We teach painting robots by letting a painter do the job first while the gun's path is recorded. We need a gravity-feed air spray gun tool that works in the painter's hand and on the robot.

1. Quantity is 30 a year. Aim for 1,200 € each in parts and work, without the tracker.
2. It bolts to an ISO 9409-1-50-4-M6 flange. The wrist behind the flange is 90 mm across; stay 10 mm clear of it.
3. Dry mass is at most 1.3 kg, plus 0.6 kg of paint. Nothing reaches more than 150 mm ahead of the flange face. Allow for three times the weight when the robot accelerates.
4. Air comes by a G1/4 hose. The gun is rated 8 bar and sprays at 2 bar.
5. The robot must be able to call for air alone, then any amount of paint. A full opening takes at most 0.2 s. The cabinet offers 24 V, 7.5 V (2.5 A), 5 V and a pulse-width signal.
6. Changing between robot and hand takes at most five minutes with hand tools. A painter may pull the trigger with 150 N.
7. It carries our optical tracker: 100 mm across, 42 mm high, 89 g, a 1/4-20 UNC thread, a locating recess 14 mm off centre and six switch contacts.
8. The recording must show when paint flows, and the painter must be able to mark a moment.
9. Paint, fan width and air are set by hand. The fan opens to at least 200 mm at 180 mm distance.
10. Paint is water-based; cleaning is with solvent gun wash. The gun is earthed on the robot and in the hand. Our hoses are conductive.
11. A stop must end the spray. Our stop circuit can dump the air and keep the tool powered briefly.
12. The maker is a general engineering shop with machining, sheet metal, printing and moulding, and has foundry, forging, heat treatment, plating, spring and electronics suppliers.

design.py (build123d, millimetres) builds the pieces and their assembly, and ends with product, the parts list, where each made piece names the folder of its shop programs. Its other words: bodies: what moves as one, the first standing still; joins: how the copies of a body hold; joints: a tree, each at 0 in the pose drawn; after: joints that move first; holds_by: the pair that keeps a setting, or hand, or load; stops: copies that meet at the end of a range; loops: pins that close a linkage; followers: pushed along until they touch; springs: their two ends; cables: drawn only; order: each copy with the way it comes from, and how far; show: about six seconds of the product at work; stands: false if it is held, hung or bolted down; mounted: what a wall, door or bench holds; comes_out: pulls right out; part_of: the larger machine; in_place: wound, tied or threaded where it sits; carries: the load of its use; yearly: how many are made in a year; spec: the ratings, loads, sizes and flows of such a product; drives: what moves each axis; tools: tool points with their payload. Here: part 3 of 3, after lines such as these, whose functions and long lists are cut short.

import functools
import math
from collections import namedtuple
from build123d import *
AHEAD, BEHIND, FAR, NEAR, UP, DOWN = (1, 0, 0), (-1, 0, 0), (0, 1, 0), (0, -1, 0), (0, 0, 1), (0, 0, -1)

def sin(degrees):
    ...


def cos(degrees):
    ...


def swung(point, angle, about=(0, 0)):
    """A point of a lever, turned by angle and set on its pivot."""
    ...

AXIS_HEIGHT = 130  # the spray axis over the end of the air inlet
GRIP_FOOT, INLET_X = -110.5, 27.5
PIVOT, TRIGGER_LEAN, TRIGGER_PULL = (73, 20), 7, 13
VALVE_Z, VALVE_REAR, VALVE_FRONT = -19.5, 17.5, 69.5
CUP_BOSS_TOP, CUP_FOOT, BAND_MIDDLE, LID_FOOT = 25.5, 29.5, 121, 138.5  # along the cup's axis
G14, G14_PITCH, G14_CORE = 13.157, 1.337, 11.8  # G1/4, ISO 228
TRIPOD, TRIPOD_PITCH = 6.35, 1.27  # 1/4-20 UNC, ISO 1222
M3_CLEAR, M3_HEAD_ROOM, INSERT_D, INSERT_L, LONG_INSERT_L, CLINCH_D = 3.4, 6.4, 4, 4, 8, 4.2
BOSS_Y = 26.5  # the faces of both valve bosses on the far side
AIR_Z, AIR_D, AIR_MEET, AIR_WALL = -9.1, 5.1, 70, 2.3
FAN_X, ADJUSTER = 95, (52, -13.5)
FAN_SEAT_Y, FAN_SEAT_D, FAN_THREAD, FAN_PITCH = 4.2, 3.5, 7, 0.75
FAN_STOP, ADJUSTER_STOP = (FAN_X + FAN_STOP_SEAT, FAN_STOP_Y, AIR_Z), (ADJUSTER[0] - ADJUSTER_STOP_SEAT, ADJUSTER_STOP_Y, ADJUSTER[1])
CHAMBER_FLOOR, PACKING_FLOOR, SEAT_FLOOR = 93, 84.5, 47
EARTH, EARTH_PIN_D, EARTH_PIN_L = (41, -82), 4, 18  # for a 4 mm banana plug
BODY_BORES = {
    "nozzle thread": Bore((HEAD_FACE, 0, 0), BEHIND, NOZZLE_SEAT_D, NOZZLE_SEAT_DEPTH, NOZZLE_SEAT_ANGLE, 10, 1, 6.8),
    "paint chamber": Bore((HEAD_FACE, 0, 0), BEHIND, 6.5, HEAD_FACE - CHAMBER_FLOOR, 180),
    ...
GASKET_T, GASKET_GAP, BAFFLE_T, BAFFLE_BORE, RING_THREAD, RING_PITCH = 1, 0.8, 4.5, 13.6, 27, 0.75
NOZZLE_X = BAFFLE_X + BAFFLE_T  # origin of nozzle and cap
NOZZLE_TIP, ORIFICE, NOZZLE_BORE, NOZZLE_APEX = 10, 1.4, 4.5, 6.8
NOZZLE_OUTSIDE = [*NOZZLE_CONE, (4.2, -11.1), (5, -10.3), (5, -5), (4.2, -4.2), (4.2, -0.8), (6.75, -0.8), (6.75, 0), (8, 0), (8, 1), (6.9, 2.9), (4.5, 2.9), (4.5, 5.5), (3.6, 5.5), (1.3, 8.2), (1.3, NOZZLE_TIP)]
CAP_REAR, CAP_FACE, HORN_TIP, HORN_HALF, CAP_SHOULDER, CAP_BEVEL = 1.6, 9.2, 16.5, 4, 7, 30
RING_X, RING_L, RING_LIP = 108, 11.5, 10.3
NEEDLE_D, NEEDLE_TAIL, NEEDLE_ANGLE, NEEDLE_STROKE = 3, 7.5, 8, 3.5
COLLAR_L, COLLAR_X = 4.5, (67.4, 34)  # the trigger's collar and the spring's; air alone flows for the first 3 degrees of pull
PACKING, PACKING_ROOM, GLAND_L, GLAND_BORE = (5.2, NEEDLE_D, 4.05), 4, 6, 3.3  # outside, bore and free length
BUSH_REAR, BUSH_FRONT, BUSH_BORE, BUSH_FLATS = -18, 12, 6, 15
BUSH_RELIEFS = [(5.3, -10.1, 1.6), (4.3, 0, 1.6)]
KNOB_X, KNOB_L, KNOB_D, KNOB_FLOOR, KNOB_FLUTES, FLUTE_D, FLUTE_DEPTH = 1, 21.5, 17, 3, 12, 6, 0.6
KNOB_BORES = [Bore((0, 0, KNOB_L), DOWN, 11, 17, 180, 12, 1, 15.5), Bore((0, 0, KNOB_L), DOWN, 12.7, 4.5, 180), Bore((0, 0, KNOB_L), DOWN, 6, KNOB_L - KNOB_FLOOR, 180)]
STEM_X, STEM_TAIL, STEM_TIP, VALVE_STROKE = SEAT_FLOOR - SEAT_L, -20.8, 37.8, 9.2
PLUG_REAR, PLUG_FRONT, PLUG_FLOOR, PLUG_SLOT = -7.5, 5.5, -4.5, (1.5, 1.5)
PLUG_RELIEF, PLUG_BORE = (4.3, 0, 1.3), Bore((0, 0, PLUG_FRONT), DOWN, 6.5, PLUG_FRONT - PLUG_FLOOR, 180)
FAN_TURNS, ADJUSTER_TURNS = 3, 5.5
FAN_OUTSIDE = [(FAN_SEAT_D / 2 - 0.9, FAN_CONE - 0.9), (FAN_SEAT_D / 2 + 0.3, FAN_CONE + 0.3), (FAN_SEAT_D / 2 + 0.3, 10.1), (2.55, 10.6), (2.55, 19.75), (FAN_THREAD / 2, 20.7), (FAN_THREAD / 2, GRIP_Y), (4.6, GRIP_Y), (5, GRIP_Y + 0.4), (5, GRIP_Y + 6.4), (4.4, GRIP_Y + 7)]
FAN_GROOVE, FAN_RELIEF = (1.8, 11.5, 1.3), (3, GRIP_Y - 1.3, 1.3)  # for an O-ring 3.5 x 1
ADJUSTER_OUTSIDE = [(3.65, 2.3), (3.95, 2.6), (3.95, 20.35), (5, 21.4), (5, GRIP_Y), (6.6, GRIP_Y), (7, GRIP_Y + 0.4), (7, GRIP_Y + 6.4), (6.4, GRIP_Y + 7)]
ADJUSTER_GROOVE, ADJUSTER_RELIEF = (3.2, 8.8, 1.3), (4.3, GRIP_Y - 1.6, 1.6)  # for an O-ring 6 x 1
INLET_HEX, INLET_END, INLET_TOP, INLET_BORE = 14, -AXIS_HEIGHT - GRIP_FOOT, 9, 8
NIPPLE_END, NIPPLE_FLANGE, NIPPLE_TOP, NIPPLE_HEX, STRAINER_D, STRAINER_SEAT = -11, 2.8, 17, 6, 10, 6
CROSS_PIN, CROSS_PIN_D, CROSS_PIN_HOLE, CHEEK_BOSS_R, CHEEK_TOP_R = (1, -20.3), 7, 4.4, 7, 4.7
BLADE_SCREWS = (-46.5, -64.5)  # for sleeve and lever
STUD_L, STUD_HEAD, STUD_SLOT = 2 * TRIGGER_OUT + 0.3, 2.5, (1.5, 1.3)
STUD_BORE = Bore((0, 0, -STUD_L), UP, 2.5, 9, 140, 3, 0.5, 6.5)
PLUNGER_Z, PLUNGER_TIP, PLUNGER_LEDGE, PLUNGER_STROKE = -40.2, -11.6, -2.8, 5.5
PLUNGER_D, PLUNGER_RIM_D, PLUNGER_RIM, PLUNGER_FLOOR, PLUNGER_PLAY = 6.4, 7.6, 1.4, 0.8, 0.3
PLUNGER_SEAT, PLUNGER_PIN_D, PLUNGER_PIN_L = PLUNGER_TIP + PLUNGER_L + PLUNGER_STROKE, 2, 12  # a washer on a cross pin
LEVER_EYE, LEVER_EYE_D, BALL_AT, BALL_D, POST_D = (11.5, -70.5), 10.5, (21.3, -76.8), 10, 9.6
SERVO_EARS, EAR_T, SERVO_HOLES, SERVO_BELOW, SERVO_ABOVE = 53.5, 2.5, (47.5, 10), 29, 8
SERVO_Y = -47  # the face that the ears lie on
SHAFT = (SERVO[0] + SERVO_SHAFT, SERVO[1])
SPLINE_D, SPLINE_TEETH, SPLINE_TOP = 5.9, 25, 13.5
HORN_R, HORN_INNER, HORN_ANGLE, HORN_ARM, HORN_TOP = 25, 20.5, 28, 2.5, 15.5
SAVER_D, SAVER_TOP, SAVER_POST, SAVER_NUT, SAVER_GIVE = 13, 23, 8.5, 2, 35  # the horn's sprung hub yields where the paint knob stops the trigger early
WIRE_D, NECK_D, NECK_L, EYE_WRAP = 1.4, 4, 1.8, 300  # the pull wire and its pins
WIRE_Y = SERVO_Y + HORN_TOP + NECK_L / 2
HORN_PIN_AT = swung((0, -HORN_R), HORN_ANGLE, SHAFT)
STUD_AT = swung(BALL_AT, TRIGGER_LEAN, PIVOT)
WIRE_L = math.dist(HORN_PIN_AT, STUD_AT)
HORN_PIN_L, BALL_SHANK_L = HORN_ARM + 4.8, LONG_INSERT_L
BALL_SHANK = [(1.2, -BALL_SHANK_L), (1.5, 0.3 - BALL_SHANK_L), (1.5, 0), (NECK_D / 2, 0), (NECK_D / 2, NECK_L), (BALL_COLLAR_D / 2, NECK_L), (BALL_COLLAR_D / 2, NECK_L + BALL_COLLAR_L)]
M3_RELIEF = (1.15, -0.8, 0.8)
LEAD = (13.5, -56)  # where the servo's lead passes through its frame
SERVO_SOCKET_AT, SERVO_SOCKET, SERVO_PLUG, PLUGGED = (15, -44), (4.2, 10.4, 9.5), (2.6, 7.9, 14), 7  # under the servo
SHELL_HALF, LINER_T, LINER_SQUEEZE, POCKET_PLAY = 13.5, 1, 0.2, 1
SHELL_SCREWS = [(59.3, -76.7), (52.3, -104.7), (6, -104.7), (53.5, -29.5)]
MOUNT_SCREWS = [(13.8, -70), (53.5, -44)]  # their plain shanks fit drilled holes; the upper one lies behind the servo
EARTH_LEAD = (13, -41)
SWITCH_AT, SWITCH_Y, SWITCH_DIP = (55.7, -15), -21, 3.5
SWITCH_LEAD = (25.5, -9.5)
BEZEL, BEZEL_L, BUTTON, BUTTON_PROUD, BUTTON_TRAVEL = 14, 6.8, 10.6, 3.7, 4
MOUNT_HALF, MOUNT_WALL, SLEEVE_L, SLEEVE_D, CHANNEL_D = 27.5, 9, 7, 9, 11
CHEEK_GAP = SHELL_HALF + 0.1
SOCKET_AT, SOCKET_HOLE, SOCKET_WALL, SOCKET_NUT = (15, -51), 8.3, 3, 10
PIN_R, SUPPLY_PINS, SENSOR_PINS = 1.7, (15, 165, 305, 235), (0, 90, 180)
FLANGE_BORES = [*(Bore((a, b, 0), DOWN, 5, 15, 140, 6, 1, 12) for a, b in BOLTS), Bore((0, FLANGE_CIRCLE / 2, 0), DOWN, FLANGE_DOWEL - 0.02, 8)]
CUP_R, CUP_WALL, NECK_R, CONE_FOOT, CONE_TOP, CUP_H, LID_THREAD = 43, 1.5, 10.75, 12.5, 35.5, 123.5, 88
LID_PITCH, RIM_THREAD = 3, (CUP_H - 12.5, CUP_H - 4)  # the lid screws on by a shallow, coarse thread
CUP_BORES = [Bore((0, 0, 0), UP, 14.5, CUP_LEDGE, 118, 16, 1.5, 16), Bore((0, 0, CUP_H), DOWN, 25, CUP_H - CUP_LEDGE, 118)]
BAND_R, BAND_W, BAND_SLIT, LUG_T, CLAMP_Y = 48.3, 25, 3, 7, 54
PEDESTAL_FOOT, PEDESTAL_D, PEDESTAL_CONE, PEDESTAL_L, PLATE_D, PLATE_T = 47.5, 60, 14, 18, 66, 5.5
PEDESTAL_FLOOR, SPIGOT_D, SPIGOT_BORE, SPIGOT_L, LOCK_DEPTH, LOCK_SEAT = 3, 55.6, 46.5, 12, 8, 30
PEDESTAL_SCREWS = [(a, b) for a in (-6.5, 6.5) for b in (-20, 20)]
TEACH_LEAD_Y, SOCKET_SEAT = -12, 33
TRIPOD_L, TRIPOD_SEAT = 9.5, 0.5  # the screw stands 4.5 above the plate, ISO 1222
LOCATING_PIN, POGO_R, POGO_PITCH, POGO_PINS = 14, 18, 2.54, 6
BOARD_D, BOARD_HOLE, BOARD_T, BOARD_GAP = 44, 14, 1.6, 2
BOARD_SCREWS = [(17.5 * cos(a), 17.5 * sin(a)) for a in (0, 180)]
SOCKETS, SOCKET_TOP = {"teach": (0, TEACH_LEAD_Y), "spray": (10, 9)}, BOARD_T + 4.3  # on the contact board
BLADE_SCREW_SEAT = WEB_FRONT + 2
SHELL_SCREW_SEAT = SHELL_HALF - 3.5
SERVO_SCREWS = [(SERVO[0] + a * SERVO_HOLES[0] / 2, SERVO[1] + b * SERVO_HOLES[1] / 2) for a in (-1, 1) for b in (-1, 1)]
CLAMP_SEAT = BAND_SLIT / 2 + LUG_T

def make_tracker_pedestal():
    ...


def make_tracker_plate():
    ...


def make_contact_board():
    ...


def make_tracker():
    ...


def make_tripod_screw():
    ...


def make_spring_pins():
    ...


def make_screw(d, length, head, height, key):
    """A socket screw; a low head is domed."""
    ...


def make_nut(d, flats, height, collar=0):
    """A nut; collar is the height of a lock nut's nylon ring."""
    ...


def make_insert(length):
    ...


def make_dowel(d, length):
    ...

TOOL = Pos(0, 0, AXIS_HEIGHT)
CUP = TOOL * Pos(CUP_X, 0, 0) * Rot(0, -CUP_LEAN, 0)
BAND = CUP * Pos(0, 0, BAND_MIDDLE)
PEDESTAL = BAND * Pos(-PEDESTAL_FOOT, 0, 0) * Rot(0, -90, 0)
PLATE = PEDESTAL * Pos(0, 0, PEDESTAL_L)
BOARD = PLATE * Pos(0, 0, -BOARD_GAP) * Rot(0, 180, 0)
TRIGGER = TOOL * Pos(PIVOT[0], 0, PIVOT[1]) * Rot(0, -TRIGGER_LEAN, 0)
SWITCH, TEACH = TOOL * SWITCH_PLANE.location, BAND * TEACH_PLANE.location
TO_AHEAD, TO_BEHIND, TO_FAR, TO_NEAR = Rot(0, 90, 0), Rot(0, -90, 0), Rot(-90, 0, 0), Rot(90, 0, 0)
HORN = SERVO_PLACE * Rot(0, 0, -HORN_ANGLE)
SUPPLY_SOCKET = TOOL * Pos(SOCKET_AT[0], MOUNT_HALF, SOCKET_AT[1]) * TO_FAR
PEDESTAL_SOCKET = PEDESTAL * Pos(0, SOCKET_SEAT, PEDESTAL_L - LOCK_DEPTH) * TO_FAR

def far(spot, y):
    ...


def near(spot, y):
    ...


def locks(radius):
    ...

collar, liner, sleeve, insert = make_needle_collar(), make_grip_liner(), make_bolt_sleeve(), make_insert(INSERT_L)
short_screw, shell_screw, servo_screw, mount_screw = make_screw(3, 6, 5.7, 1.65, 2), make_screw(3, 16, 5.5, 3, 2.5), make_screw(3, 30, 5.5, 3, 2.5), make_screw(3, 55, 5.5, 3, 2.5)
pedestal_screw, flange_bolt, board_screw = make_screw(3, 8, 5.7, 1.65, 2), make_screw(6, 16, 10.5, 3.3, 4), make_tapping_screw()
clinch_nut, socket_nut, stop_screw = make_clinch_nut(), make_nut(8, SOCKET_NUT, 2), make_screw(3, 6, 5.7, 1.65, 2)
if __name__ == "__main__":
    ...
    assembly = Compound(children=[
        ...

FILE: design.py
        BAND * Pos(CLAMP_SEAT, CLAMP_Y, 0) * TO_AHEAD * make_screw(4, 20, 7, 4, 3),  # Clamp screw-1
        BAND * Pos(3 - CLAMP_SEAT, CLAMP_Y, 0) * TO_BEHIND * make_nut(4, 7, 3.2, 1.8),  # Clamp nut-1
        PEDESTAL * make_tracker_pedestal(),  # Tracker pedestal-1
        PLATE * make_tracker_plate(),  # Tracker plate-1
        PLATE * Pos(0, 0, PLATE_T) * make_tracker(),  # Tracker-1
        PLATE * Pos(0, 0, TRIPOD_SEAT) * Rot(180, 0, 0) * make_tripod_screw(),  # Tripod screw-1
        PLATE * Pos(0, -LOCATING_PIN, PLATE_T - 4.5) * make_dowel(4, 8),  # Locating pin-1
        BOARD * make_contact_board(),  # Contact board-1
        PLATE * Pos(0, POGO_R, -BOARD_GAP) * make_spring_pins(),  # Spring pins-1
        *[BOARD * Pos(x, y, BOARD_T) * board_screw for x, y in BOARD_SCREWS],  # Board screw
        far(PIVOT, STUD_L / 2 + 0.5) * short_screw,  # Button screw-1
        *[TRIGGER * Pos(BLADE_SCREW_SEAT, 0, z) * TO_AHEAD * short_screw for z in BLADE_SCREWS],  # Button screw
        HORN * Pos(0, 0, HORN_TOP) * short_screw,  # Button screw-4
        *[place * short_screw for place in locks(LOCK_SEAT)],  # Button screw
        *[TOOL * Pos(*spot) * turn * stop_screw for spot, turn in ((FAN_STOP, TO_AHEAD), (ADJUSTER_STOP, TO_BEHIND))],  # Stop screw
        *[PEDESTAL * Pos(x, y, PEDESTAL_FLOOR) * pedestal_screw for x, y in PEDESTAL_SCREWS],  # Pedestal screw
        *[far(spot, SHELL_SCREW_SEAT) * shell_screw for spot in SHELL_SCREWS],  # Shell screw
        *[far(spot, MOUNT_HALF) * mount_screw for spot in MOUNT_SCREWS],  # Mount screw
        *[near(spot, SERVO_Y - EAR_T) * servo_screw for spot in SERVO_SCREWS],  # Servo screw
        near(STUD_AT, WIRE_Y + NECK_L / 2) * make_insert(LONG_INSERT_L),  # Long insert-1
        *[far(spot, 0) * insert for spot in SHELL_SCREWS],  # Insert
        *[near(spot, -MOUNT_HALF) * insert for spot in MOUNT_SCREWS + SERVO_SCREWS],  # Insert
        *[PEDESTAL * Pos(x, y, 0) * insert for x, y in PEDESTAL_SCREWS],  # Insert
        *[place * insert for place in locks(SPIGOT_D / 2 - 0.1)],  # Insert
    ])


# ---- The product
def at(x, y, z, place=TOOL):
    return [round(v, 3) for v in (place * Pos(x, y, z)).position]


def aim(direction, place=TOOL):
    return [round(b - a, 4) for a, b in zip(place.position, (place * Pos(*direction)).position)]


def thread(d, pitch, z0, z1, male=True, x=0, y=0):
    return {"male": male, "d": d, "pitch": pitch, "from": [x, y, z0], "to": [x, y, z1]}


def tapped(bores):
    return [{"male": False, "d": b.tap, "pitch": b.pitch, "from": list(b.at), "to": list(Vector(b.at) + Vector(b.way) * b.tapped)} for b in bores if b.tap]


def made(name, material, finish, *threads, **more):
    return {name: {"folder": name.lower().replace(" ", "_"), "material": material, "finish": finish, **({"threads": list(threads)} if threads else {}), **more}}


def bought(name, what, **more):
    return {name: {"bought": what, **more}}


def copies(name, first, last):
    return [f"{name}-{k}" for k in range(first, last + 1)]


def put(names, direction=None, travel=20, place=TOOL):
    step = {"put": [names] if isinstance(names, str) else names}
    return step | {"from": aim(direction, place), "travel": travel} if direction else step


def group(name, *steps):
    return {"group": name, "steps": list(steps)}


def wire(d, finish, *points):
    return {"d": d, "finish": finish, "through": [["frame", at(*spot, *place), aim(heading, *place)] for spot, heading, *place in points]}


def pulled(servo, give=0):
    return {"servo": servo, "servo saver": give}


def horn_turn(pull):
    """How far the horn turns for so many degrees of trigger, to the half degree below."""
    stud = swung(BALL_AT, TRIGGER_LEAN - pull, PIVOT)
    span = math.dist(stud, SHAFT)
    bearing = math.degrees(math.atan2(stud[0] - SHAFT[0], SHAFT[1] - stud[1]))
    return math.floor(2 * (HORN_ANGLE - bearing + math.degrees(math.acos((HORN_R**2 + span**2 - WIRE_L**2) / (2 * HORN_R * span))))) / 2

SERVO_SWING, KNOB_TURN, FAN_TURN, ADJUSTER_TURN = horn_turn(TRIGGER_PULL), 360 * NEEDLE_STROKE, 360 * FAN_TURNS, 360 * ADJUSTER_TURNS
KNOB_OFF = 360 * 6  # past fully open it unscrews, to let the needle out for cleaning
HALF_FLOW_GIVE = horn_turn(TRIGGER_PULL - math.degrees(NEEDLE_STROKE / 2 / -CROSS_PIN[1])) - SERVO_SWING  # what the saver yields with the knob half in
HARDENED, STEEL = "stainless steel 420", "free-cutting steel 11SMnPb30"
BRASS, STAINLESS, ALUMINIUM, ACETAL, SPRING_WIRE = "brass C360", "stainless steel 303", "aluminium 6061-T6", "acetal (POM)", "stainless spring steel 301"
PRINTED, BLACK, GREY, PLATED = "PETG", "#1f1f1f plastic", "#858585 plastic", "#8f8f8f nickel"
WASHED = "PA12"  # for prints that leave the robot with the gun and meet splashes of gun wash; roughened and glued with epoxy
MATT = "#7d7d7d stainless steel"
SERVO_NAME = "digital standard servo 7.4 V 2 N m, metal gears, ball bearings, potentiometer, 25T spline"
SAVER_NAME = "adjustable servo saver with aluminium horn, 25T spline, M3 holes, spring set to yield at 0.7 N m"  # a full pull takes 0.52 at 2 bar
BUTTON_NAME = "square push button switch 14 mm, momentary, closes at 2 mm, with return spring 3 N, 30 V 1 A"
CUP_NAME = "moulded gravity cup 0.55 l, M16 x 1.5, with lip-sealed screw lid and drip-check plug"
SERVO_CORES = (("brown plastic", (-0.65, -0.4)), ("red plastic", (0.65, -0.4)), ("orange plastic", (0, 0.75)))
CORES = ((1, "black plastic"), (-1, "red plastic"))
CUP_LEAD = [((0, 18, 30), UP), ((-8, 44, 62), (-0.3, 0.5, 1)), ((-24, 58, 100), (-0.6, 0.6, 1)), ((-48, 73, 119), (-1, 0, 0.2))]  # up the far side of the cup

product = {
    "name": "Spray gun end effector with tracker",
    "yearly": 30,
    "part_of": "painting robot",
    "stands": False,
    "mounted": ["Robot flange-1"],
    "pieces": {
        **made("Gun body", "aluminium A356", "#7d7d7d nickel", *tapped(BODY_BORES.values())),
        **made("Air inlet", BRASS, PLATED, thread(G14, G14_PITCH, 2, INLET_TOP), thread(G14, G14_PITCH, INLET_END, -12)),
        **made("Valve seat", "PTFE", "white plastic"),
        **made("Valve stem", HARDENED, "stainless steel"),
        **made("Valve spring", "stainless steel 304", "stainless steel"),
        **made("Valve plug", BRASS, PLATED, thread(10, 1, PLUG_RELIEF[2], PLUG_FRONT)),
        **made("Fan valve", BRASS, PLATED, thread(FAN_THREAD, FAN_PITCH, FAN_OUTSIDE[5][1], FAN_RELIEF[1])),
        **made("Air adjuster", BRASS, PLATED, thread(10, 1, ADJUSTER_OUTSIDE[3][1], ADJUSTER_RELIEF[1])),
        **made("Needle packing", "PTFE", "white plastic"),
        **made("Packing screw", BRASS, "brass", thread(6, 0.75, 0, GLAND_L)),
        **made("Head gasket", "rubber EPDM", "black rubber"),  # this and the cap seal meet air and gun wash only
        **made("Baffle", ALUMINIUM, "aluminium", thread(RING_THREAD, RING_PITCH, 0, BAFFLE_T)),
        **made("Paint nozzle", STAINLESS, "stainless steel", thread(10, 1, NOZZLE_OUTSIDE[3][1], NOZZLE_OUTSIDE[4][1])),
        **made("Cap seal", "rubber EPDM", "black rubber"),
        **made("Air cap", BRASS, PLATED),
        **made("Cap clip", SPRING_WIRE, "stainless steel", flexible=True),
        **made("Cap ring", ALUMINIUM, "#77726a anodised", thread(RING_THREAD, RING_PITCH, 1.4, 7.5, False)),
        **made("Needle", STAINLESS, "stainless steel"),
        **made("Needle collar", BRASS, PLATED),
        **made("Needle bush", BRASS, PLATED, thread(10, 1, 1.6, BUSH_FRONT), thread(12, 1, BUSH_REAR, BUSH_RELIEFS[0][1])),
        **made("Needle spring", "stainless steel 304", "stainless steel"),
        **made("Paint knob", ALUMINIUM, "black anodised", *tapped(KNOB_BORES)),
        **made("Trigger", "stainless steel 304", MATT),
        **made("Pivot stud", STAINLESS, MATT, *tapped([STUD_BORE])),
        **made("Cross pin", HARDENED, MATT),
        **made("Trigger sleeve", WASHED, BLACK),
        **made("Switch plunger", STAINLESS, MATT),
        **made("Plunger spring", "stainless steel 304", "stainless steel"),
        **made("Trigger lever", WASHED, BLACK),
        **made("Ball stud", HARDENED, "#8a857c stainless steel", thread(3, 0.5, BALL_SHANK[0][1], M3_RELIEF[1])),
        **made("Pull wire", SPRING_WIRE, "stainless steel"),
        **made("Horn pin", BRASS, PLATED, thread(3, 0.5, -HORN_PIN_L, M3_RELIEF[1])),
        **made("Servo frame", PRINTED, BLACK),
        **made("Switch shell", WASHED, BLACK),
        **made("Far shell", WASHED, BLACK),
        **made("Grip liner", "rubber NBR", "black rubber"),
        **made("Tool mount", PRINTED, BLACK),
        **made("Robot flange", ALUMINIUM, "#0a14e6 anodised", *tapped(FLANGE_BORES)),
        **made("Centring ring", ALUMINIUM, "aluminium"),
        **made("Bolt sleeve", STEEL, "zinc steel"),
        **made("Paint inlet", STAINLESS, MATT, thread(12, 1, NIPPLE_END, -1.6), thread(16, 1.5, NIPPLE_FLANGE + 3, NIPPLE_TOP)),
        **made("Cup gasket", ACETAL, "#707070 plastic"),
        **made("Cup band", WASHED, BLACK),
        **made("Tracker pedestal", WASHED, BLACK),
        **made("Tracker plate", WASHED, BLACK),
        **made("Contact board", "FR4", "green"),
        **bought("Paint cup", CUP_NAME, material=ACETAL, finish=GREY, grams=73, threads=[*tapped(CUP_BORES), thread(LID_THREAD, LID_PITCH, *RIM_THREAD)]),
        **bought("Cup lid", CUP_NAME, material=ACETAL, finish=GREY, grams=40, threads=[thread(LID_THREAD, LID_PITCH, *(CUP_FOOT + z - LID_FOOT for z in RIM_THREAD), False)]),
        **bought("Vent plug", CUP_NAME, material="LDPE", finish=GREY, grams=0.8),
        **bought("Tracker", "HTC Vive Tracker with battery and radio", material="ABS", finish="#050505 plastic", grams=89, threads=[thread(TRIPOD, TRIPOD_PITCH, 0, 7, False)]),
        **bought("Tripod screw", "socket button screw 1/4-20 x 3/8", material="stainless steel 304", finish="stainless steel", grams=5, threads=[thread(TRIPOD, TRIPOD_PITCH, 0, -TRIPOD_L)]),
        **bought("Spring pins", "spring pin connector 6-way 2.54 mm", material="PBT-GF30", finish="gold", grams=1),
        **bought("Servo case", SERVO_NAME, material="PA6-GF30", finish="#5c5c5c plastic", grams=58),
        **bought("Servo output", SERVO_NAME, material=STAINLESS, finish="stainless steel", grams=2, threads=[thread(3, 0.5, SPLINE_TOP, SPLINE_TOP - 5.5, False)]),
        **bought("Saver hub", SAVER_NAME, material=ALUMINIUM, finish="#00595c anodised", grams=2.5),
        **bought("Servo horn", SAVER_NAME, material=ALUMINIUM, finish="#00595c anodised", grams=4, threads=[thread(3, 0.5, HORN_TOP, HORN_TOP - HORN_ARM, False, y=HORN_R)]),
        **bought("Button body", BUTTON_NAME, material="PA6", finish="#050505 plastic", grams=4),
        **bought("Button cap", BUTTON_NAME, material="ABS", finish="#8e1c22 plastic", grams=0.7),
        **bought("Supply socket", "M8 panel connector 4-pin 30 V 4 A", material=BRASS, finish=PLATED, grams=5, threads=[thread(8, 0.5, 0, -6)]),
        **bought("Sensor socket", "M8 panel connector 3-pin 30 V 4 A", material=BRASS, finish=PLATED, grams=5, threads=[thread(8, 0.5, 0, -6), thread(8, 1, 3.5, 10)]),
        **bought("Sensor plug", "M8 cable plug 3-pin 30 V 4 A", material="TPU", finish="black plastic", grams=5, threads=[thread(8, 1, 3.5, 10, False)]),
        **bought("Socket nut", "panel nut M8 x 0.5, 10 across flats", material=BRASS, finish=PLATED, grams=0.6, threads=[thread(8, 0.5, 0, 2, False)]),
        **bought("Servo socket", "keyed servo connector socket 3-pin 2.54 mm 3 A", material="PA6", finish="black plastic", grams=0.5),
        **bought("Servo plug", "keyed servo connector plug 3-pin 2.54 mm 3 A", material="PA6", finish="black plastic", grams=0.4),
        **bought("Lead grommet", "slit strain relief grommet for a 4.5 hole", material="rubber NBR", finish="black rubber", grams=0.2),
        **bought("Earth plug", "banana plug 4 mm with lantern spring", material=BRASS, finish="green plastic", grams=4),
        **bought("Strainer", "gravity cup paint strainer 10 mm", material="PA6", finish="white plastic", grams=0.7),
        **bought("Passage plug", "ISO4026 M6x6", material="stainless steel 304", finish="stainless steel"),
        **bought("Stem O-ring", "ORING 4.2x1"),
        **bought("Fan O-ring", "ORING 3.5x1"),
        **bought("O-ring", "ORING 6x1"),
        **bought("Baffle dowel", "ISO2338 2x6"),
        **bought("Grip dowel", "ISO2338 5x24"),
        **bought("Plunger pin", "ISO2338 2x12"),
        **bought("Plunger washer", "ISO7089 M3"),
        **bought("Flange dowel", "ISO2338 6x12"),
        **bought("Locating pin", "ISO2338 4x8"),
        **bought("Pivot washer", "ISO7089 M3"),
        **bought("E-clip", "DIN6799 5"),
        **bought("Flange bolt", "ISO7380 M6x16"),  # drawn to 8 N m
        **bought("Clamp screw", "ISO4762 M4x20"),
        **bought("Clamp nut", "ISO10511 M4"),
        **bought("Board screw", "TAPPING 2.2x6.5"),
        **bought("Button screw", "ISO7380 M3x6", finish="blackened steel"),
        **bought("Stop screw", "ISO7380 M3x6", material="stainless steel 304", finish="stainless steel"),
        **bought("Pedestal screw", "ISO7380 M3x8"),
        **bought("Shell screw", "ISO4762 M3x16", finish="blackened steel"),
        **bought("Mount screw", "ISO4762 M3x55", finish="blackened steel"),
        **bought("Servo screw", "ISO4762 M3x30", finish="blackened steel"),
        **bought("Insert", "INSERT M3x4"),
        **bought("Long insert", "INSERT M3x8"),
        **bought("Clinch nut", "CLINCH M3", material=HARDENED, finish="stainless steel"),  # the hardened stainless type that is sold for stainless sheet up to 90 HRB
        **bought("Horn nut", "ISO10511 M3"),
    },
    "bodies": {
        "frame": ["Robot flange-1"],
        "servo shaft": ["Servo output-1", "Saver hub-1", "Button screw-4"],
        "horn": ["Servo horn-1", "Horn pin-1", "Horn nut-1"],
        "pull wire": ["Pull wire-1"],
        "trigger": ["Trigger-1", "Cross pin-1", "E-clip-1", "Trigger sleeve-1", "Trigger lever-1", "Ball stud-1", "Long insert-1", "Clinch nut-1", "Clinch nut-2", "Button screw-2", "Button screw-3", "Plunger washer-1", "Plunger pin-1"],
        "switch plunger": ["Switch plunger-1", "Plunger spring-1"],
        "valve stem": ["Valve stem-1", "Stem O-ring-1"],
        "needle": ["Needle-1", "Needle collar-1", "Needle collar-2"],
        "paint knob": ["Paint knob-1"],
        "fan valve": ["Fan valve-1", "Fan O-ring-1"],
        "air adjuster": ["Air adjuster-1", "O-ring-1"],
        "air cap": ["Air cap-1", "Cap clip-1"],
        "spray switch": ["Button cap-1"],
        "teach button": ["Button cap-2"],
    },
    "joins": [  # the screws of pivot, blade, horn and spindle stops take low-strength thread lock as well
        *([name, "Gun body-1", "glue"] for name in ("Air inlet-1", "Valve plug-1", "Paint inlet-1")),  # anaerobic thread sealant, as on the passage plug
        ["Valve seat-1", "Gun body-1", "press"],
        ["Baffle dowel-1", "Gun body-1", "press"],
        *([name, "Gun body-1", "press"] for name in ("Grip dowel-1", "Grip dowel-2", "Earth plug-1")),
        ["Plunger pin-1", "Trigger sleeve-1", "glue"],
        ["Needle collar-1", "Needle-1", "solder"],
        ["Needle collar-2", "Needle-1", "solder"],
        ["Cap clip-1", "Air cap-1", "snap"],
        ["E-clip-1", "Cross pin-1", "snap"],
        ["Grip liner-1", "Switch shell-1", "glue"],
        ["Grip liner-2", "Far shell-1", "glue"],
        ["Button body-1", "Switch shell-1", "glue"],  # a closed pod has no room for a nut
        ["Button body-2", "Cup band-1", "glue"],
        ["Flange dowel-1", "Robot flange-1", "press"],
        ["Centring ring-1", "Tool mount-1", "glue"],
        *([name, "Tool mount-1", "glue"] for name in copies("Bolt sleeve", 1, 4)),
        ["Servo socket-1", "Tool mount-1", "glue"],
        ["Servo plug-1", "Servo socket-1", "press"],  # its contacts grip it, and the servo's case stands behind it
        ["Lead grommet-1", "Far shell-1", "snap"],
        *([name, "Trigger-1", "press"] for name in copies("Clinch nut", 1, 2)),
        ["Strainer-1", "Paint inlet-1", "press"],
        ["Vent plug-1", "Cup lid-1", "press"],
        ["Cup band-1", "Paint cup-1", "clamp"],
        ["Locating pin-1", "Tracker plate-1", "glue"],
        ["Spring pins-1", "Contact board-1", "solder"],
        ["Long insert-1", "Trigger lever-1", "press"],  # all inserts are knurled and melted in
        *([name, "Switch shell-1", "press"] for name in copies("Insert", 1, 4)),
        *([name, "Tool mount-1", "press"] for name in copies("Insert", 5, 10)),
        *([name, "Cup band-1", "press"] for name in copies("Insert", 11, 14)),
        *([name, "Tracker plate-1", "press"] for name in copies("Insert", 15, 17)),
    ],
    "joints": [
        {"name": "servo", "type": "hinge", "on": "frame", "moves": "servo shaft", "at": at(SHAFT[0], SERVO_Y + SERVO_ABOVE, SHAFT[1]), "axis": FAR, "range": [0, SERVO_SWING], "after": {"servo saver": 0}},  # the saver's spring holds it at rest through a free pull
        {"name": "servo saver", "type": "hinge", "on": "servo shaft", "moves": "horn", "at": at(SHAFT[0], SERVO_Y + HORN_TOP, SHAFT[1]), "axis": FAR, "range": [-SAVER_GIVE, 0], "after": {"servo": SERVO_SWING}, "holds_by": ["Servo horn-1", "Saver hub-1"]},
        {"name": "wire eye", "type": "hinge", "on": "horn", "moves": "pull wire", "at": at(HORN_PIN_AT[0], WIRE_Y, HORN_PIN_AT[1]), "axis": FAR},
        {"name": "trigger", "type": "hinge", "on": "frame", "moves": "trigger", "at": at(PIVOT[0], 0, PIVOT[1]), "axis": FAR, "range": [0, TRIGGER_PULL]},
        {"name": "switch plunger", "type": "slide", "on": "trigger", "moves": "switch plunger", "at": at(PLUNGER_LEDGE, SWITCH_Y, PLUNGER_Z, TRIGGER), "axis": aim(AHEAD, TRIGGER), "range": [0, PLUNGER_STROKE]},
        {"name": "air valve", "type": "slide", "on": "frame", "moves": "valve stem", "at": at(VALVE_FRONT, 0, VALVE_Z), "axis": BEHIND, "range": [0, VALVE_STROKE]},
        {"name": "needle", "type": "slide", "on": "frame", "moves": "needle", "at": at(PACKING_FLOOR, 0, 0), "axis": BEHIND, "range": [0, NEEDLE_STROKE]},
        {"name": "paint knob", "type": "screw", "on": "frame", "moves": "paint knob", "at": at(KNOB_X + KNOB_L, 0, 0), "axis": AHEAD, "pitch": 1, "range": [-KNOB_OFF, KNOB_TURN], "comes_out": True, "holds_by": ["Needle spring-1", "Paint knob-1"]},
        {"name": "fan valve", "type": "screw", "on": "frame", "moves": "fan valve", "at": at(FAN_X, BOSS_Y, AIR_Z), "axis": NEAR, "pitch": FAN_PITCH, "range": [0, FAN_TURN], "holds_by": ["Fan O-ring-1", "Gun body-1"]},
        {"name": "air adjuster", "type": "screw", "on": "frame", "moves": "air adjuster", "at": at(ADJUSTER[0], BOSS_Y, ADJUSTER[1]), "axis": NEAR, "pitch": 1, "range": [0, ADJUSTER_TURN], "holds_by": ["O-ring-1", "Gun body-1"]},
        {"name": "air cap", "type": "hinge", "on": "frame", "moves": "air cap", "at": at(RING_X + RING_LIP, 0, 0), "axis": AHEAD, "holds_by": ["Cap seal-1", "Air cap-1"]},
        {"name": "spray switch", "type": "slide", "on": "frame", "moves": "spray switch", "at": at(0, 0, BEZEL_L, SWITCH), "axis": aim(DOWN, SWITCH), "range": [0, BUTTON_TRAVEL]},
        {"name": "teach button", "type": "slide", "on": "frame", "moves": "teach button", "at": at(0, 0, BEZEL_L, TEACH), "axis": aim(DOWN, TEACH), "range": [0, BUTTON_TRAVEL], "holds_by": "hand"},  # its own spring returns it
    ],
    "loops": [{"between": ["pull wire", "trigger"], "at": at(STUD_AT[0], WIRE_Y, STUD_AT[1]), "axis": FAR}],
    "followers": [
        {"joint": "air valve", "between": ["Valve stem-1", "Trigger-1"], "toward": -1},
        {"joint": "needle", "between": ["Needle collar-1", "Cross pin-1"], "toward": -1},
        {"joint": "switch plunger", "between": ["Switch plunger-1", "Button body-1"], "toward": -1},
        {"joint": "spray switch", "between": ["Button cap-1", "Switch plunger-1"], "toward": -1},
    ],
    "stops": [
        {"joint": "air valve", "at": 0, "between": ["Valve stem-1", "Valve seat-1"]},
        {"joint": "air valve", "at": VALVE_STROKE, "between": ["Valve stem-1", "Valve plug-1"]},
        {"joint": "needle", "at": 0, "between": ["Needle-1", "Paint nozzle-1"]},
        {"joint": "needle", "at": NEEDLE_STROKE, "between": ["Needle-1", "Paint knob-1"]},
        {"joint": "paint knob", "at": KNOB_TURN, "between": ["Paint knob-1", "Needle-1"]},
        {"joint": "fan valve", "at": FAN_TURN, "between": ["Fan valve-1", "Gun body-1"]},
        {"joint": "air adjuster", "at": ADJUSTER_TURN, "between": ["Air adjuster-1", "Gun body-1"]},
        {"joint": "fan valve", "at": 0, "between": ["Fan valve-1", "Stop screw-1"]},
        {"joint": "air adjuster", "at": 0, "between": ["Air adjuster-1", "Stop screw-2"]},
        {"joint": "switch plunger", "at": 0, "between": ["Switch plunger-1", "Trigger sleeve-1"]},
        {"joint": "switch plunger", "at": PLUNGER_STROKE, "between": ["Switch plunger-1", "Plunger washer-1"]},
    ],
    "springs": [
        {"copy": "Valve spring-1", "from": ["frame", at(VALVE_REAR + PLUG_FLOOR, 0, VALVE_Z)], "to": ["valve stem", at(STEM_X - 2, 0, VALVE_Z)]},
        {"copy": "Needle spring-1", "from": ["paint knob", at(KNOB_X + KNOB_FLOOR, 0, 0)], "to": ["needle", at(COLLAR_X[1], 0, 0)]},
        {"copy": "Plunger spring-1", "from": ["switch plunger", at(PLUNGER_TIP + PLUNGER_FLOOR, SWITCH_Y, PLUNGER_Z, TRIGGER)], "to": ["trigger", at(PLUNGER_SEAT, SWITCH_Y, PLUNGER_Z, TRIGGER)]},
    ],
    "drives": [{"joint": "servo", "by": ["Servo case-1", "Servo output-1"], "rated": 0.7, "peak": 2, "speed": 430, "brake": False}],
    "carries": [{"on": ["Paint cup-1"], "newtons": 18}],  # a full cup at three times its weight
    "tools": [{"on": "Paint nozzle-1", "at": at(NOZZLE_X + NOZZLE_TIP, 0, 0), "payload_kg": 0.6}],  # the payload is the paint, and lies in the cup
    # Rails: 7.5 V, 2.5 A at stall, fused in the cabinet. Return, plus and the PWM signal come to pins 1 to 3 of the supply socket, and go on by the servo's socket
    # and plug to its own driver. Pin 4 is earth: its lead stays on the mount and plugs into the gun's grip; in the hand, the conductive hose earths the gun.
    # The robot's stop circuit dumps the air and sends the servo to 0 before it cuts this rail.
    # 3.3 V, under 1 mA: the tracker's own cell and pull-ups hold its inputs high. The teach button pulls the menu input low by J2 of the contact board,
    # and the spray switch the trigger input by the sensor plug, its socket and J3.
    "cables": [
        *(wire(1.1, colour, ((LEAD[0] + dx, SERVO_Y + 9 - SERVO_BELOW, LEAD[1] + dz), FAR), ((LEAD[0] + dx, SERVO_Y + 5, LEAD[1] + dz), FAR), ((SERVO_SOCKET_AT[0] + 2 * dx + 1, SERVO_Y + 10, -50), UP),
               ((SERVO_SOCKET_AT[0], PLUGGED - MOUNT_HALF - SERVO_PLUG[2], SERVO_SOCKET_AT[1] + k * POGO_PITCH), FAR)) for k, (colour, (dx, dz)) in enumerate(SERVO_CORES, -1)),
        *(wire(1.1, colour, ((SERVO_SOCKET_AT[0], SERVO_SOCKET[2] + 1.5 - MOUNT_HALF, SERVO_SOCKET_AT[1] + k * POGO_PITCH), FAR), ((13, -10, SERVO_SOCKET_AT[1] + k * POGO_PITCH), FAR), ((13, 10, SOCKET_AT[1] + 1.3 * k - 1), FAR),
               ((*swung((PIN_R, 0), SUPPLY_PINS[k + 1]), -9), UP, SUPPLY_SOCKET)) for k, (colour, _) in enumerate(SERVO_CORES, -1)),
        wire(1.5, "green plastic", ((*swung((PIN_R, 0), SUPPLY_PINS[3]), -9), DOWN, SUPPLY_SOCKET), ((EARTH_LEAD[0], 7, EARTH_LEAD[1] - 4.5), UP), *(((EARTH_LEAD[0], y, EARTH_LEAD[1]), FAR) for y in (CHEEK_GAP, MOUNT_HALF + 1)),
             ((30, 42, -52), (0.6, 0.2, -1)), ((40, 44, -72), (0.1, 0, -1)), ((EARTH[0], SHELL_HALF + 20, EARTH[1]), NEAR)),
        *(wire(1.2, "black rubber", ((2.5 * s, 0, -18), DOWN, SWITCH), *(((SWITCH_LEAD[0], y, SWITCH_LEAD[1] + 0.65 * s), FAR) for y in (-12, SHELL_HALF + 5)), ((38, 24, 1 + 0.65 * s), (1, 0, 0.5)), ((72, 19, 8.5 + 0.65 * s), (1, 0, 0.3)),
               *(((u - 0.65 * s, y, v), heading, CUP) for (u, y, v), heading in CUP_LEAD), ((0.65 * s, 0, 28), DOWN, PEDESTAL_SOCKET)) for s in (1, -1)),
        *(wire(1, colour, ((-PIN_R * s, 0, -9), DOWN, PEDESTAL_SOCKET), ((SOCKETS["spray"][0] / 2 + 0.7 * s, 15, 10.5), (0.6, -1, 0.2), BOARD), ((SOCKETS["spray"][0] + 0.625 * s, SOCKETS["spray"][1], SOCKET_TOP), DOWN, BOARD)) for s, colour in CORES),
        *(wire(1, colour, ((2.5 * s, 0, -18), DOWN, TEACH), ((6, -49.5, 0.55 * s), FAR, BAND), *(((*swung((CUP_R + 1.1, 0), a), 0.55 * s), (sin(a), -cos(a), 0), BAND) for a in (270, 250, 230, 210, 203)),
               ((0.6 * s, TEACH_LEAD_Y, 1), UP, PEDESTAL), ((SOCKETS["teach"][0] - 0.625 * s, SOCKETS["teach"][1], SOCKET_TOP), DOWN, BOARD)) for s, colour in CORES),
    ],
    "order": [
        put("Robot flange-1"),
        put("Flange dowel-1", AHEAD),
        group("mount", put("Tool mount-1"), put(copies("Insert", 5, 10), NEAR, 8), put(copies("Bolt sleeve", 1, 4), AHEAD, 62), put("Centring ring-1", BEHIND), put("Socket nut-1", NEAR, 14), put("Supply socket-1", FAR), put("Servo socket-1", NEAR, 14)),
        put("@mount", AHEAD),
        put(copies("Flange bolt", 1, 4), AHEAD, 75),
        group("gun",
              put("Gun body-1"), put(["Passage plug-1", "Valve seat-1"], BEHIND, 40),
              group("stem", put("Valve stem-1"), put("Stem O-ring-1", AHEAD)), put("@stem", BEHIND, 70), put("Valve spring-1", BEHIND, 35), put("Valve plug-1", BEHIND, 15),
              group("fan", put("Fan valve-1"), put("Fan O-ring-1", NEAR, 10)), put("@fan", FAR, 28),
              group("adjuster", put("Air adjuster-1"), put("O-ring-1", NEAR, 10)), put("@adjuster", FAR, 28),
              put("Stop screw-1", AHEAD, 15), put("Stop screw-2", BEHIND, 15), put(copies("Grip dowel", 1, 2), FAR, 25),
              put("Air inlet-1", DOWN, 12), put("Paint inlet-1", UP, 15, CUP),
              put(["Needle packing-1", "Baffle dowel-1"], AHEAD, 30), put("Packing screw-1", AHEAD, 30), put("Head gasket-1", AHEAD, 8), put("Baffle-1", AHEAD, 8),
              put("Paint nozzle-1", AHEAD),
              group("sleeve", put("Trigger sleeve-1"), *(put(name, AHEAD, 22, TRIGGER) for name in ("Switch plunger-1", "Plunger spring-1", "Plunger washer-1")), put("Plunger pin-1", UP, 14, TRIGGER)),
              group("trigger", put("Trigger-1"), put(copies("Clinch nut", 1, 2), BEHIND, 10, TRIGGER), put("@sleeve", DOWN, 45, TRIGGER), group("lever", put("Trigger lever-1"), put("Long insert-1", NEAR, 12)), put("@lever", DOWN, 20, TRIGGER), put(copies("Button screw", 2, 3), AHEAD, 20, TRIGGER)),
              put("@trigger", DOWN, 70, TRIGGER), put(["Pivot stud-1", "Cross pin-1"], NEAR, 30), put("Pivot washer-1", FAR, 5), put("Button screw-1", FAR, 10), put("E-clip-1", BEHIND, 12, TRIGGER),
              group("needle", put("Needle-1"), put("Needle collar-1", BEHIND, 70), put("Needle collar-2", BEHIND, 35)), put("@needle", BEHIND, 100),
              put("Needle bush-1", BEHIND, 35), put("Needle spring-1", BEHIND, 32), put("Paint knob-1", BEHIND, 22),
              group("cap", put("Cap ring-1"), put("Air cap-1", AHEAD, 8), {"put": ["Cap clip-1"], "in_place": "opened"}, put("Cap seal-1", BEHIND, 12)), put("@cap", AHEAD),
              group("near half", put("Switch shell-1"), put([*copies("Insert", 1, 4), "Grip liner-1"], FAR, 12), put(["Button body-1", "Button cap-1"], UP, 22, SWITCH)),
              put("@near half", NEAR, 30),
              group("far half", put("Far shell-1"), put("Grip liner-2", NEAR, 12), put("Lead grommet-1", UP, 10)), put("@far half", FAR, 42),
              put(copies("Shell screw", 1, 4), FAR)),
        put("@gun", AHEAD, 70),
        put(copies("Mount screw", 1, 2), FAR, 60),
        put("Earth plug-1", FAR),
        group("servo", put(["Servo case-1", "Servo output-1"]), put("Servo frame-1", FAR), put(["Saver hub-1", "Servo horn-1"], FAR, 12), put(["Button screw-4", "Pull wire-1"], FAR, 15), put("Horn pin-1", FAR, 12), put("Horn nut-1", NEAR, 6)),
        put("Servo plug-1", NEAR, 10),
        put("@servo", NEAR),
        put([*copies("Servo screw", 1, 4), "Ball stud-1"], NEAR, 60),
        put(["Strainer-1", "Cup gasket-1"], UP, 32, CUP),
        group("tracker",
              put("Tracker plate-1"), *(put(f"Insert-{15 + k}", UP, 8, place) for k, place in enumerate(locks(0))), put("Locating pin-1", UP, 10, PLATE), put("Tracker-1", UP, 10, PLATE), put("Tripod screw-1", DOWN, 28, PLATE),
              group("board", put("Contact board-1"), put("Spring pins-1", UP, 5, PLATE)), put("@board", DOWN, 22, PLATE), put(copies("Board screw", 1, 2), DOWN, 18, PLATE)),
        group("cup",
              put("Cup band-1"), put([*copies("Insert", 11, 14), "Clamp nut-1"], BEHIND, 8, BAND), put(["Button body-2", "Button cap-2"], UP, 22, TEACH),
              put("Tracker pedestal-1", UP, 10, PEDESTAL), put(copies("Pedestal screw", 1, 4), UP, 28, PEDESTAL), put("Socket nut-2", DOWN, 10, PEDESTAL_SOCKET), put("Sensor socket-1", UP, 12, PEDESTAL_SOCKET),
              put("@tracker", UP, 20, PLATE), *(put(f"Button screw-{5 + k}", UP, 12, place) for k, place in enumerate(locks(0))),
              put(["Paint cup-1", "Cup lid-1", "Vent plug-1"], UP, 110, CUP), put("Clamp screw-1", AHEAD, 25, BAND)),
        put("@cup", UP, 30, CUP),  # the band is aligned and clamped for good once the cup is tight
        put("Sensor plug-1", UP, 12, PEDESTAL_SOCKET),
    ],
    "show": [
        {"move": {"teach button": BUTTON_TRAVEL}, "seconds": 0.4},
        {"move": pulled(SERVO_SWING) | {"teach button": 0}, "seconds": 0.9},
        {"move": pulled(0), "seconds": 0.7},
        {"move": {"air cap": 90, "fan valve": FAN_TURN / 2, "paint knob": KNOB_TURN / 2, "air adjuster": ADJUSTER_TURN / 2}, "seconds": 1.2},
        {"move": pulled(SERVO_SWING + HALF_FLOW_GIVE), "seconds": 0.5},
        {"move": pulled(SERVO_SWING, HALF_FLOW_GIVE), "seconds": 0.5},
        {"move": pulled(0), "seconds": 0.8},
        {"move": {"air cap": 0, "fan valve": 0, "paint knob": 0, "air adjuster": 0}, "seconds": 1},
    ],
    "spec": {
        "grams": 1250,  # an estimate: about 1.1 kg for the dry tool, and the flange
        "volts": 7.5,
        "work": [{"drive": "servo", "by": "motor", "out": "air valve", "travel": 8.8, "newtons": 6, "rated": 700}],  # 2 bar of working air on the stem
        "loads": [{"in": "Gun body-1", "bar": 8}, {"joint": "trigger", "newtons": 150}],  # the gun's rating, and a painter's two fingers
        "mates": [["Air inlet-1", "G1/4"]],
        "flows": [
            {"of": "air", "bar": 8, "in": at(INLET_X, 0, 1 - AXIS_HEIGHT), "out": at(NOZZLE_X + CAP_FACE - 0.3, 0, 1.65), "open": pulled(SERVO_SWING), "shut": pulled(0)},
            {"of": "paint", "bar": 0.02, "in": at(0, 0, BAND_MIDDLE, CUP), "out": at(NOZZLE_X + NOZZLE_TIP - 0.3, 0, 0), "open": pulled(SERVO_SWING), "shut": pulled(0)},
        ],
    },
}
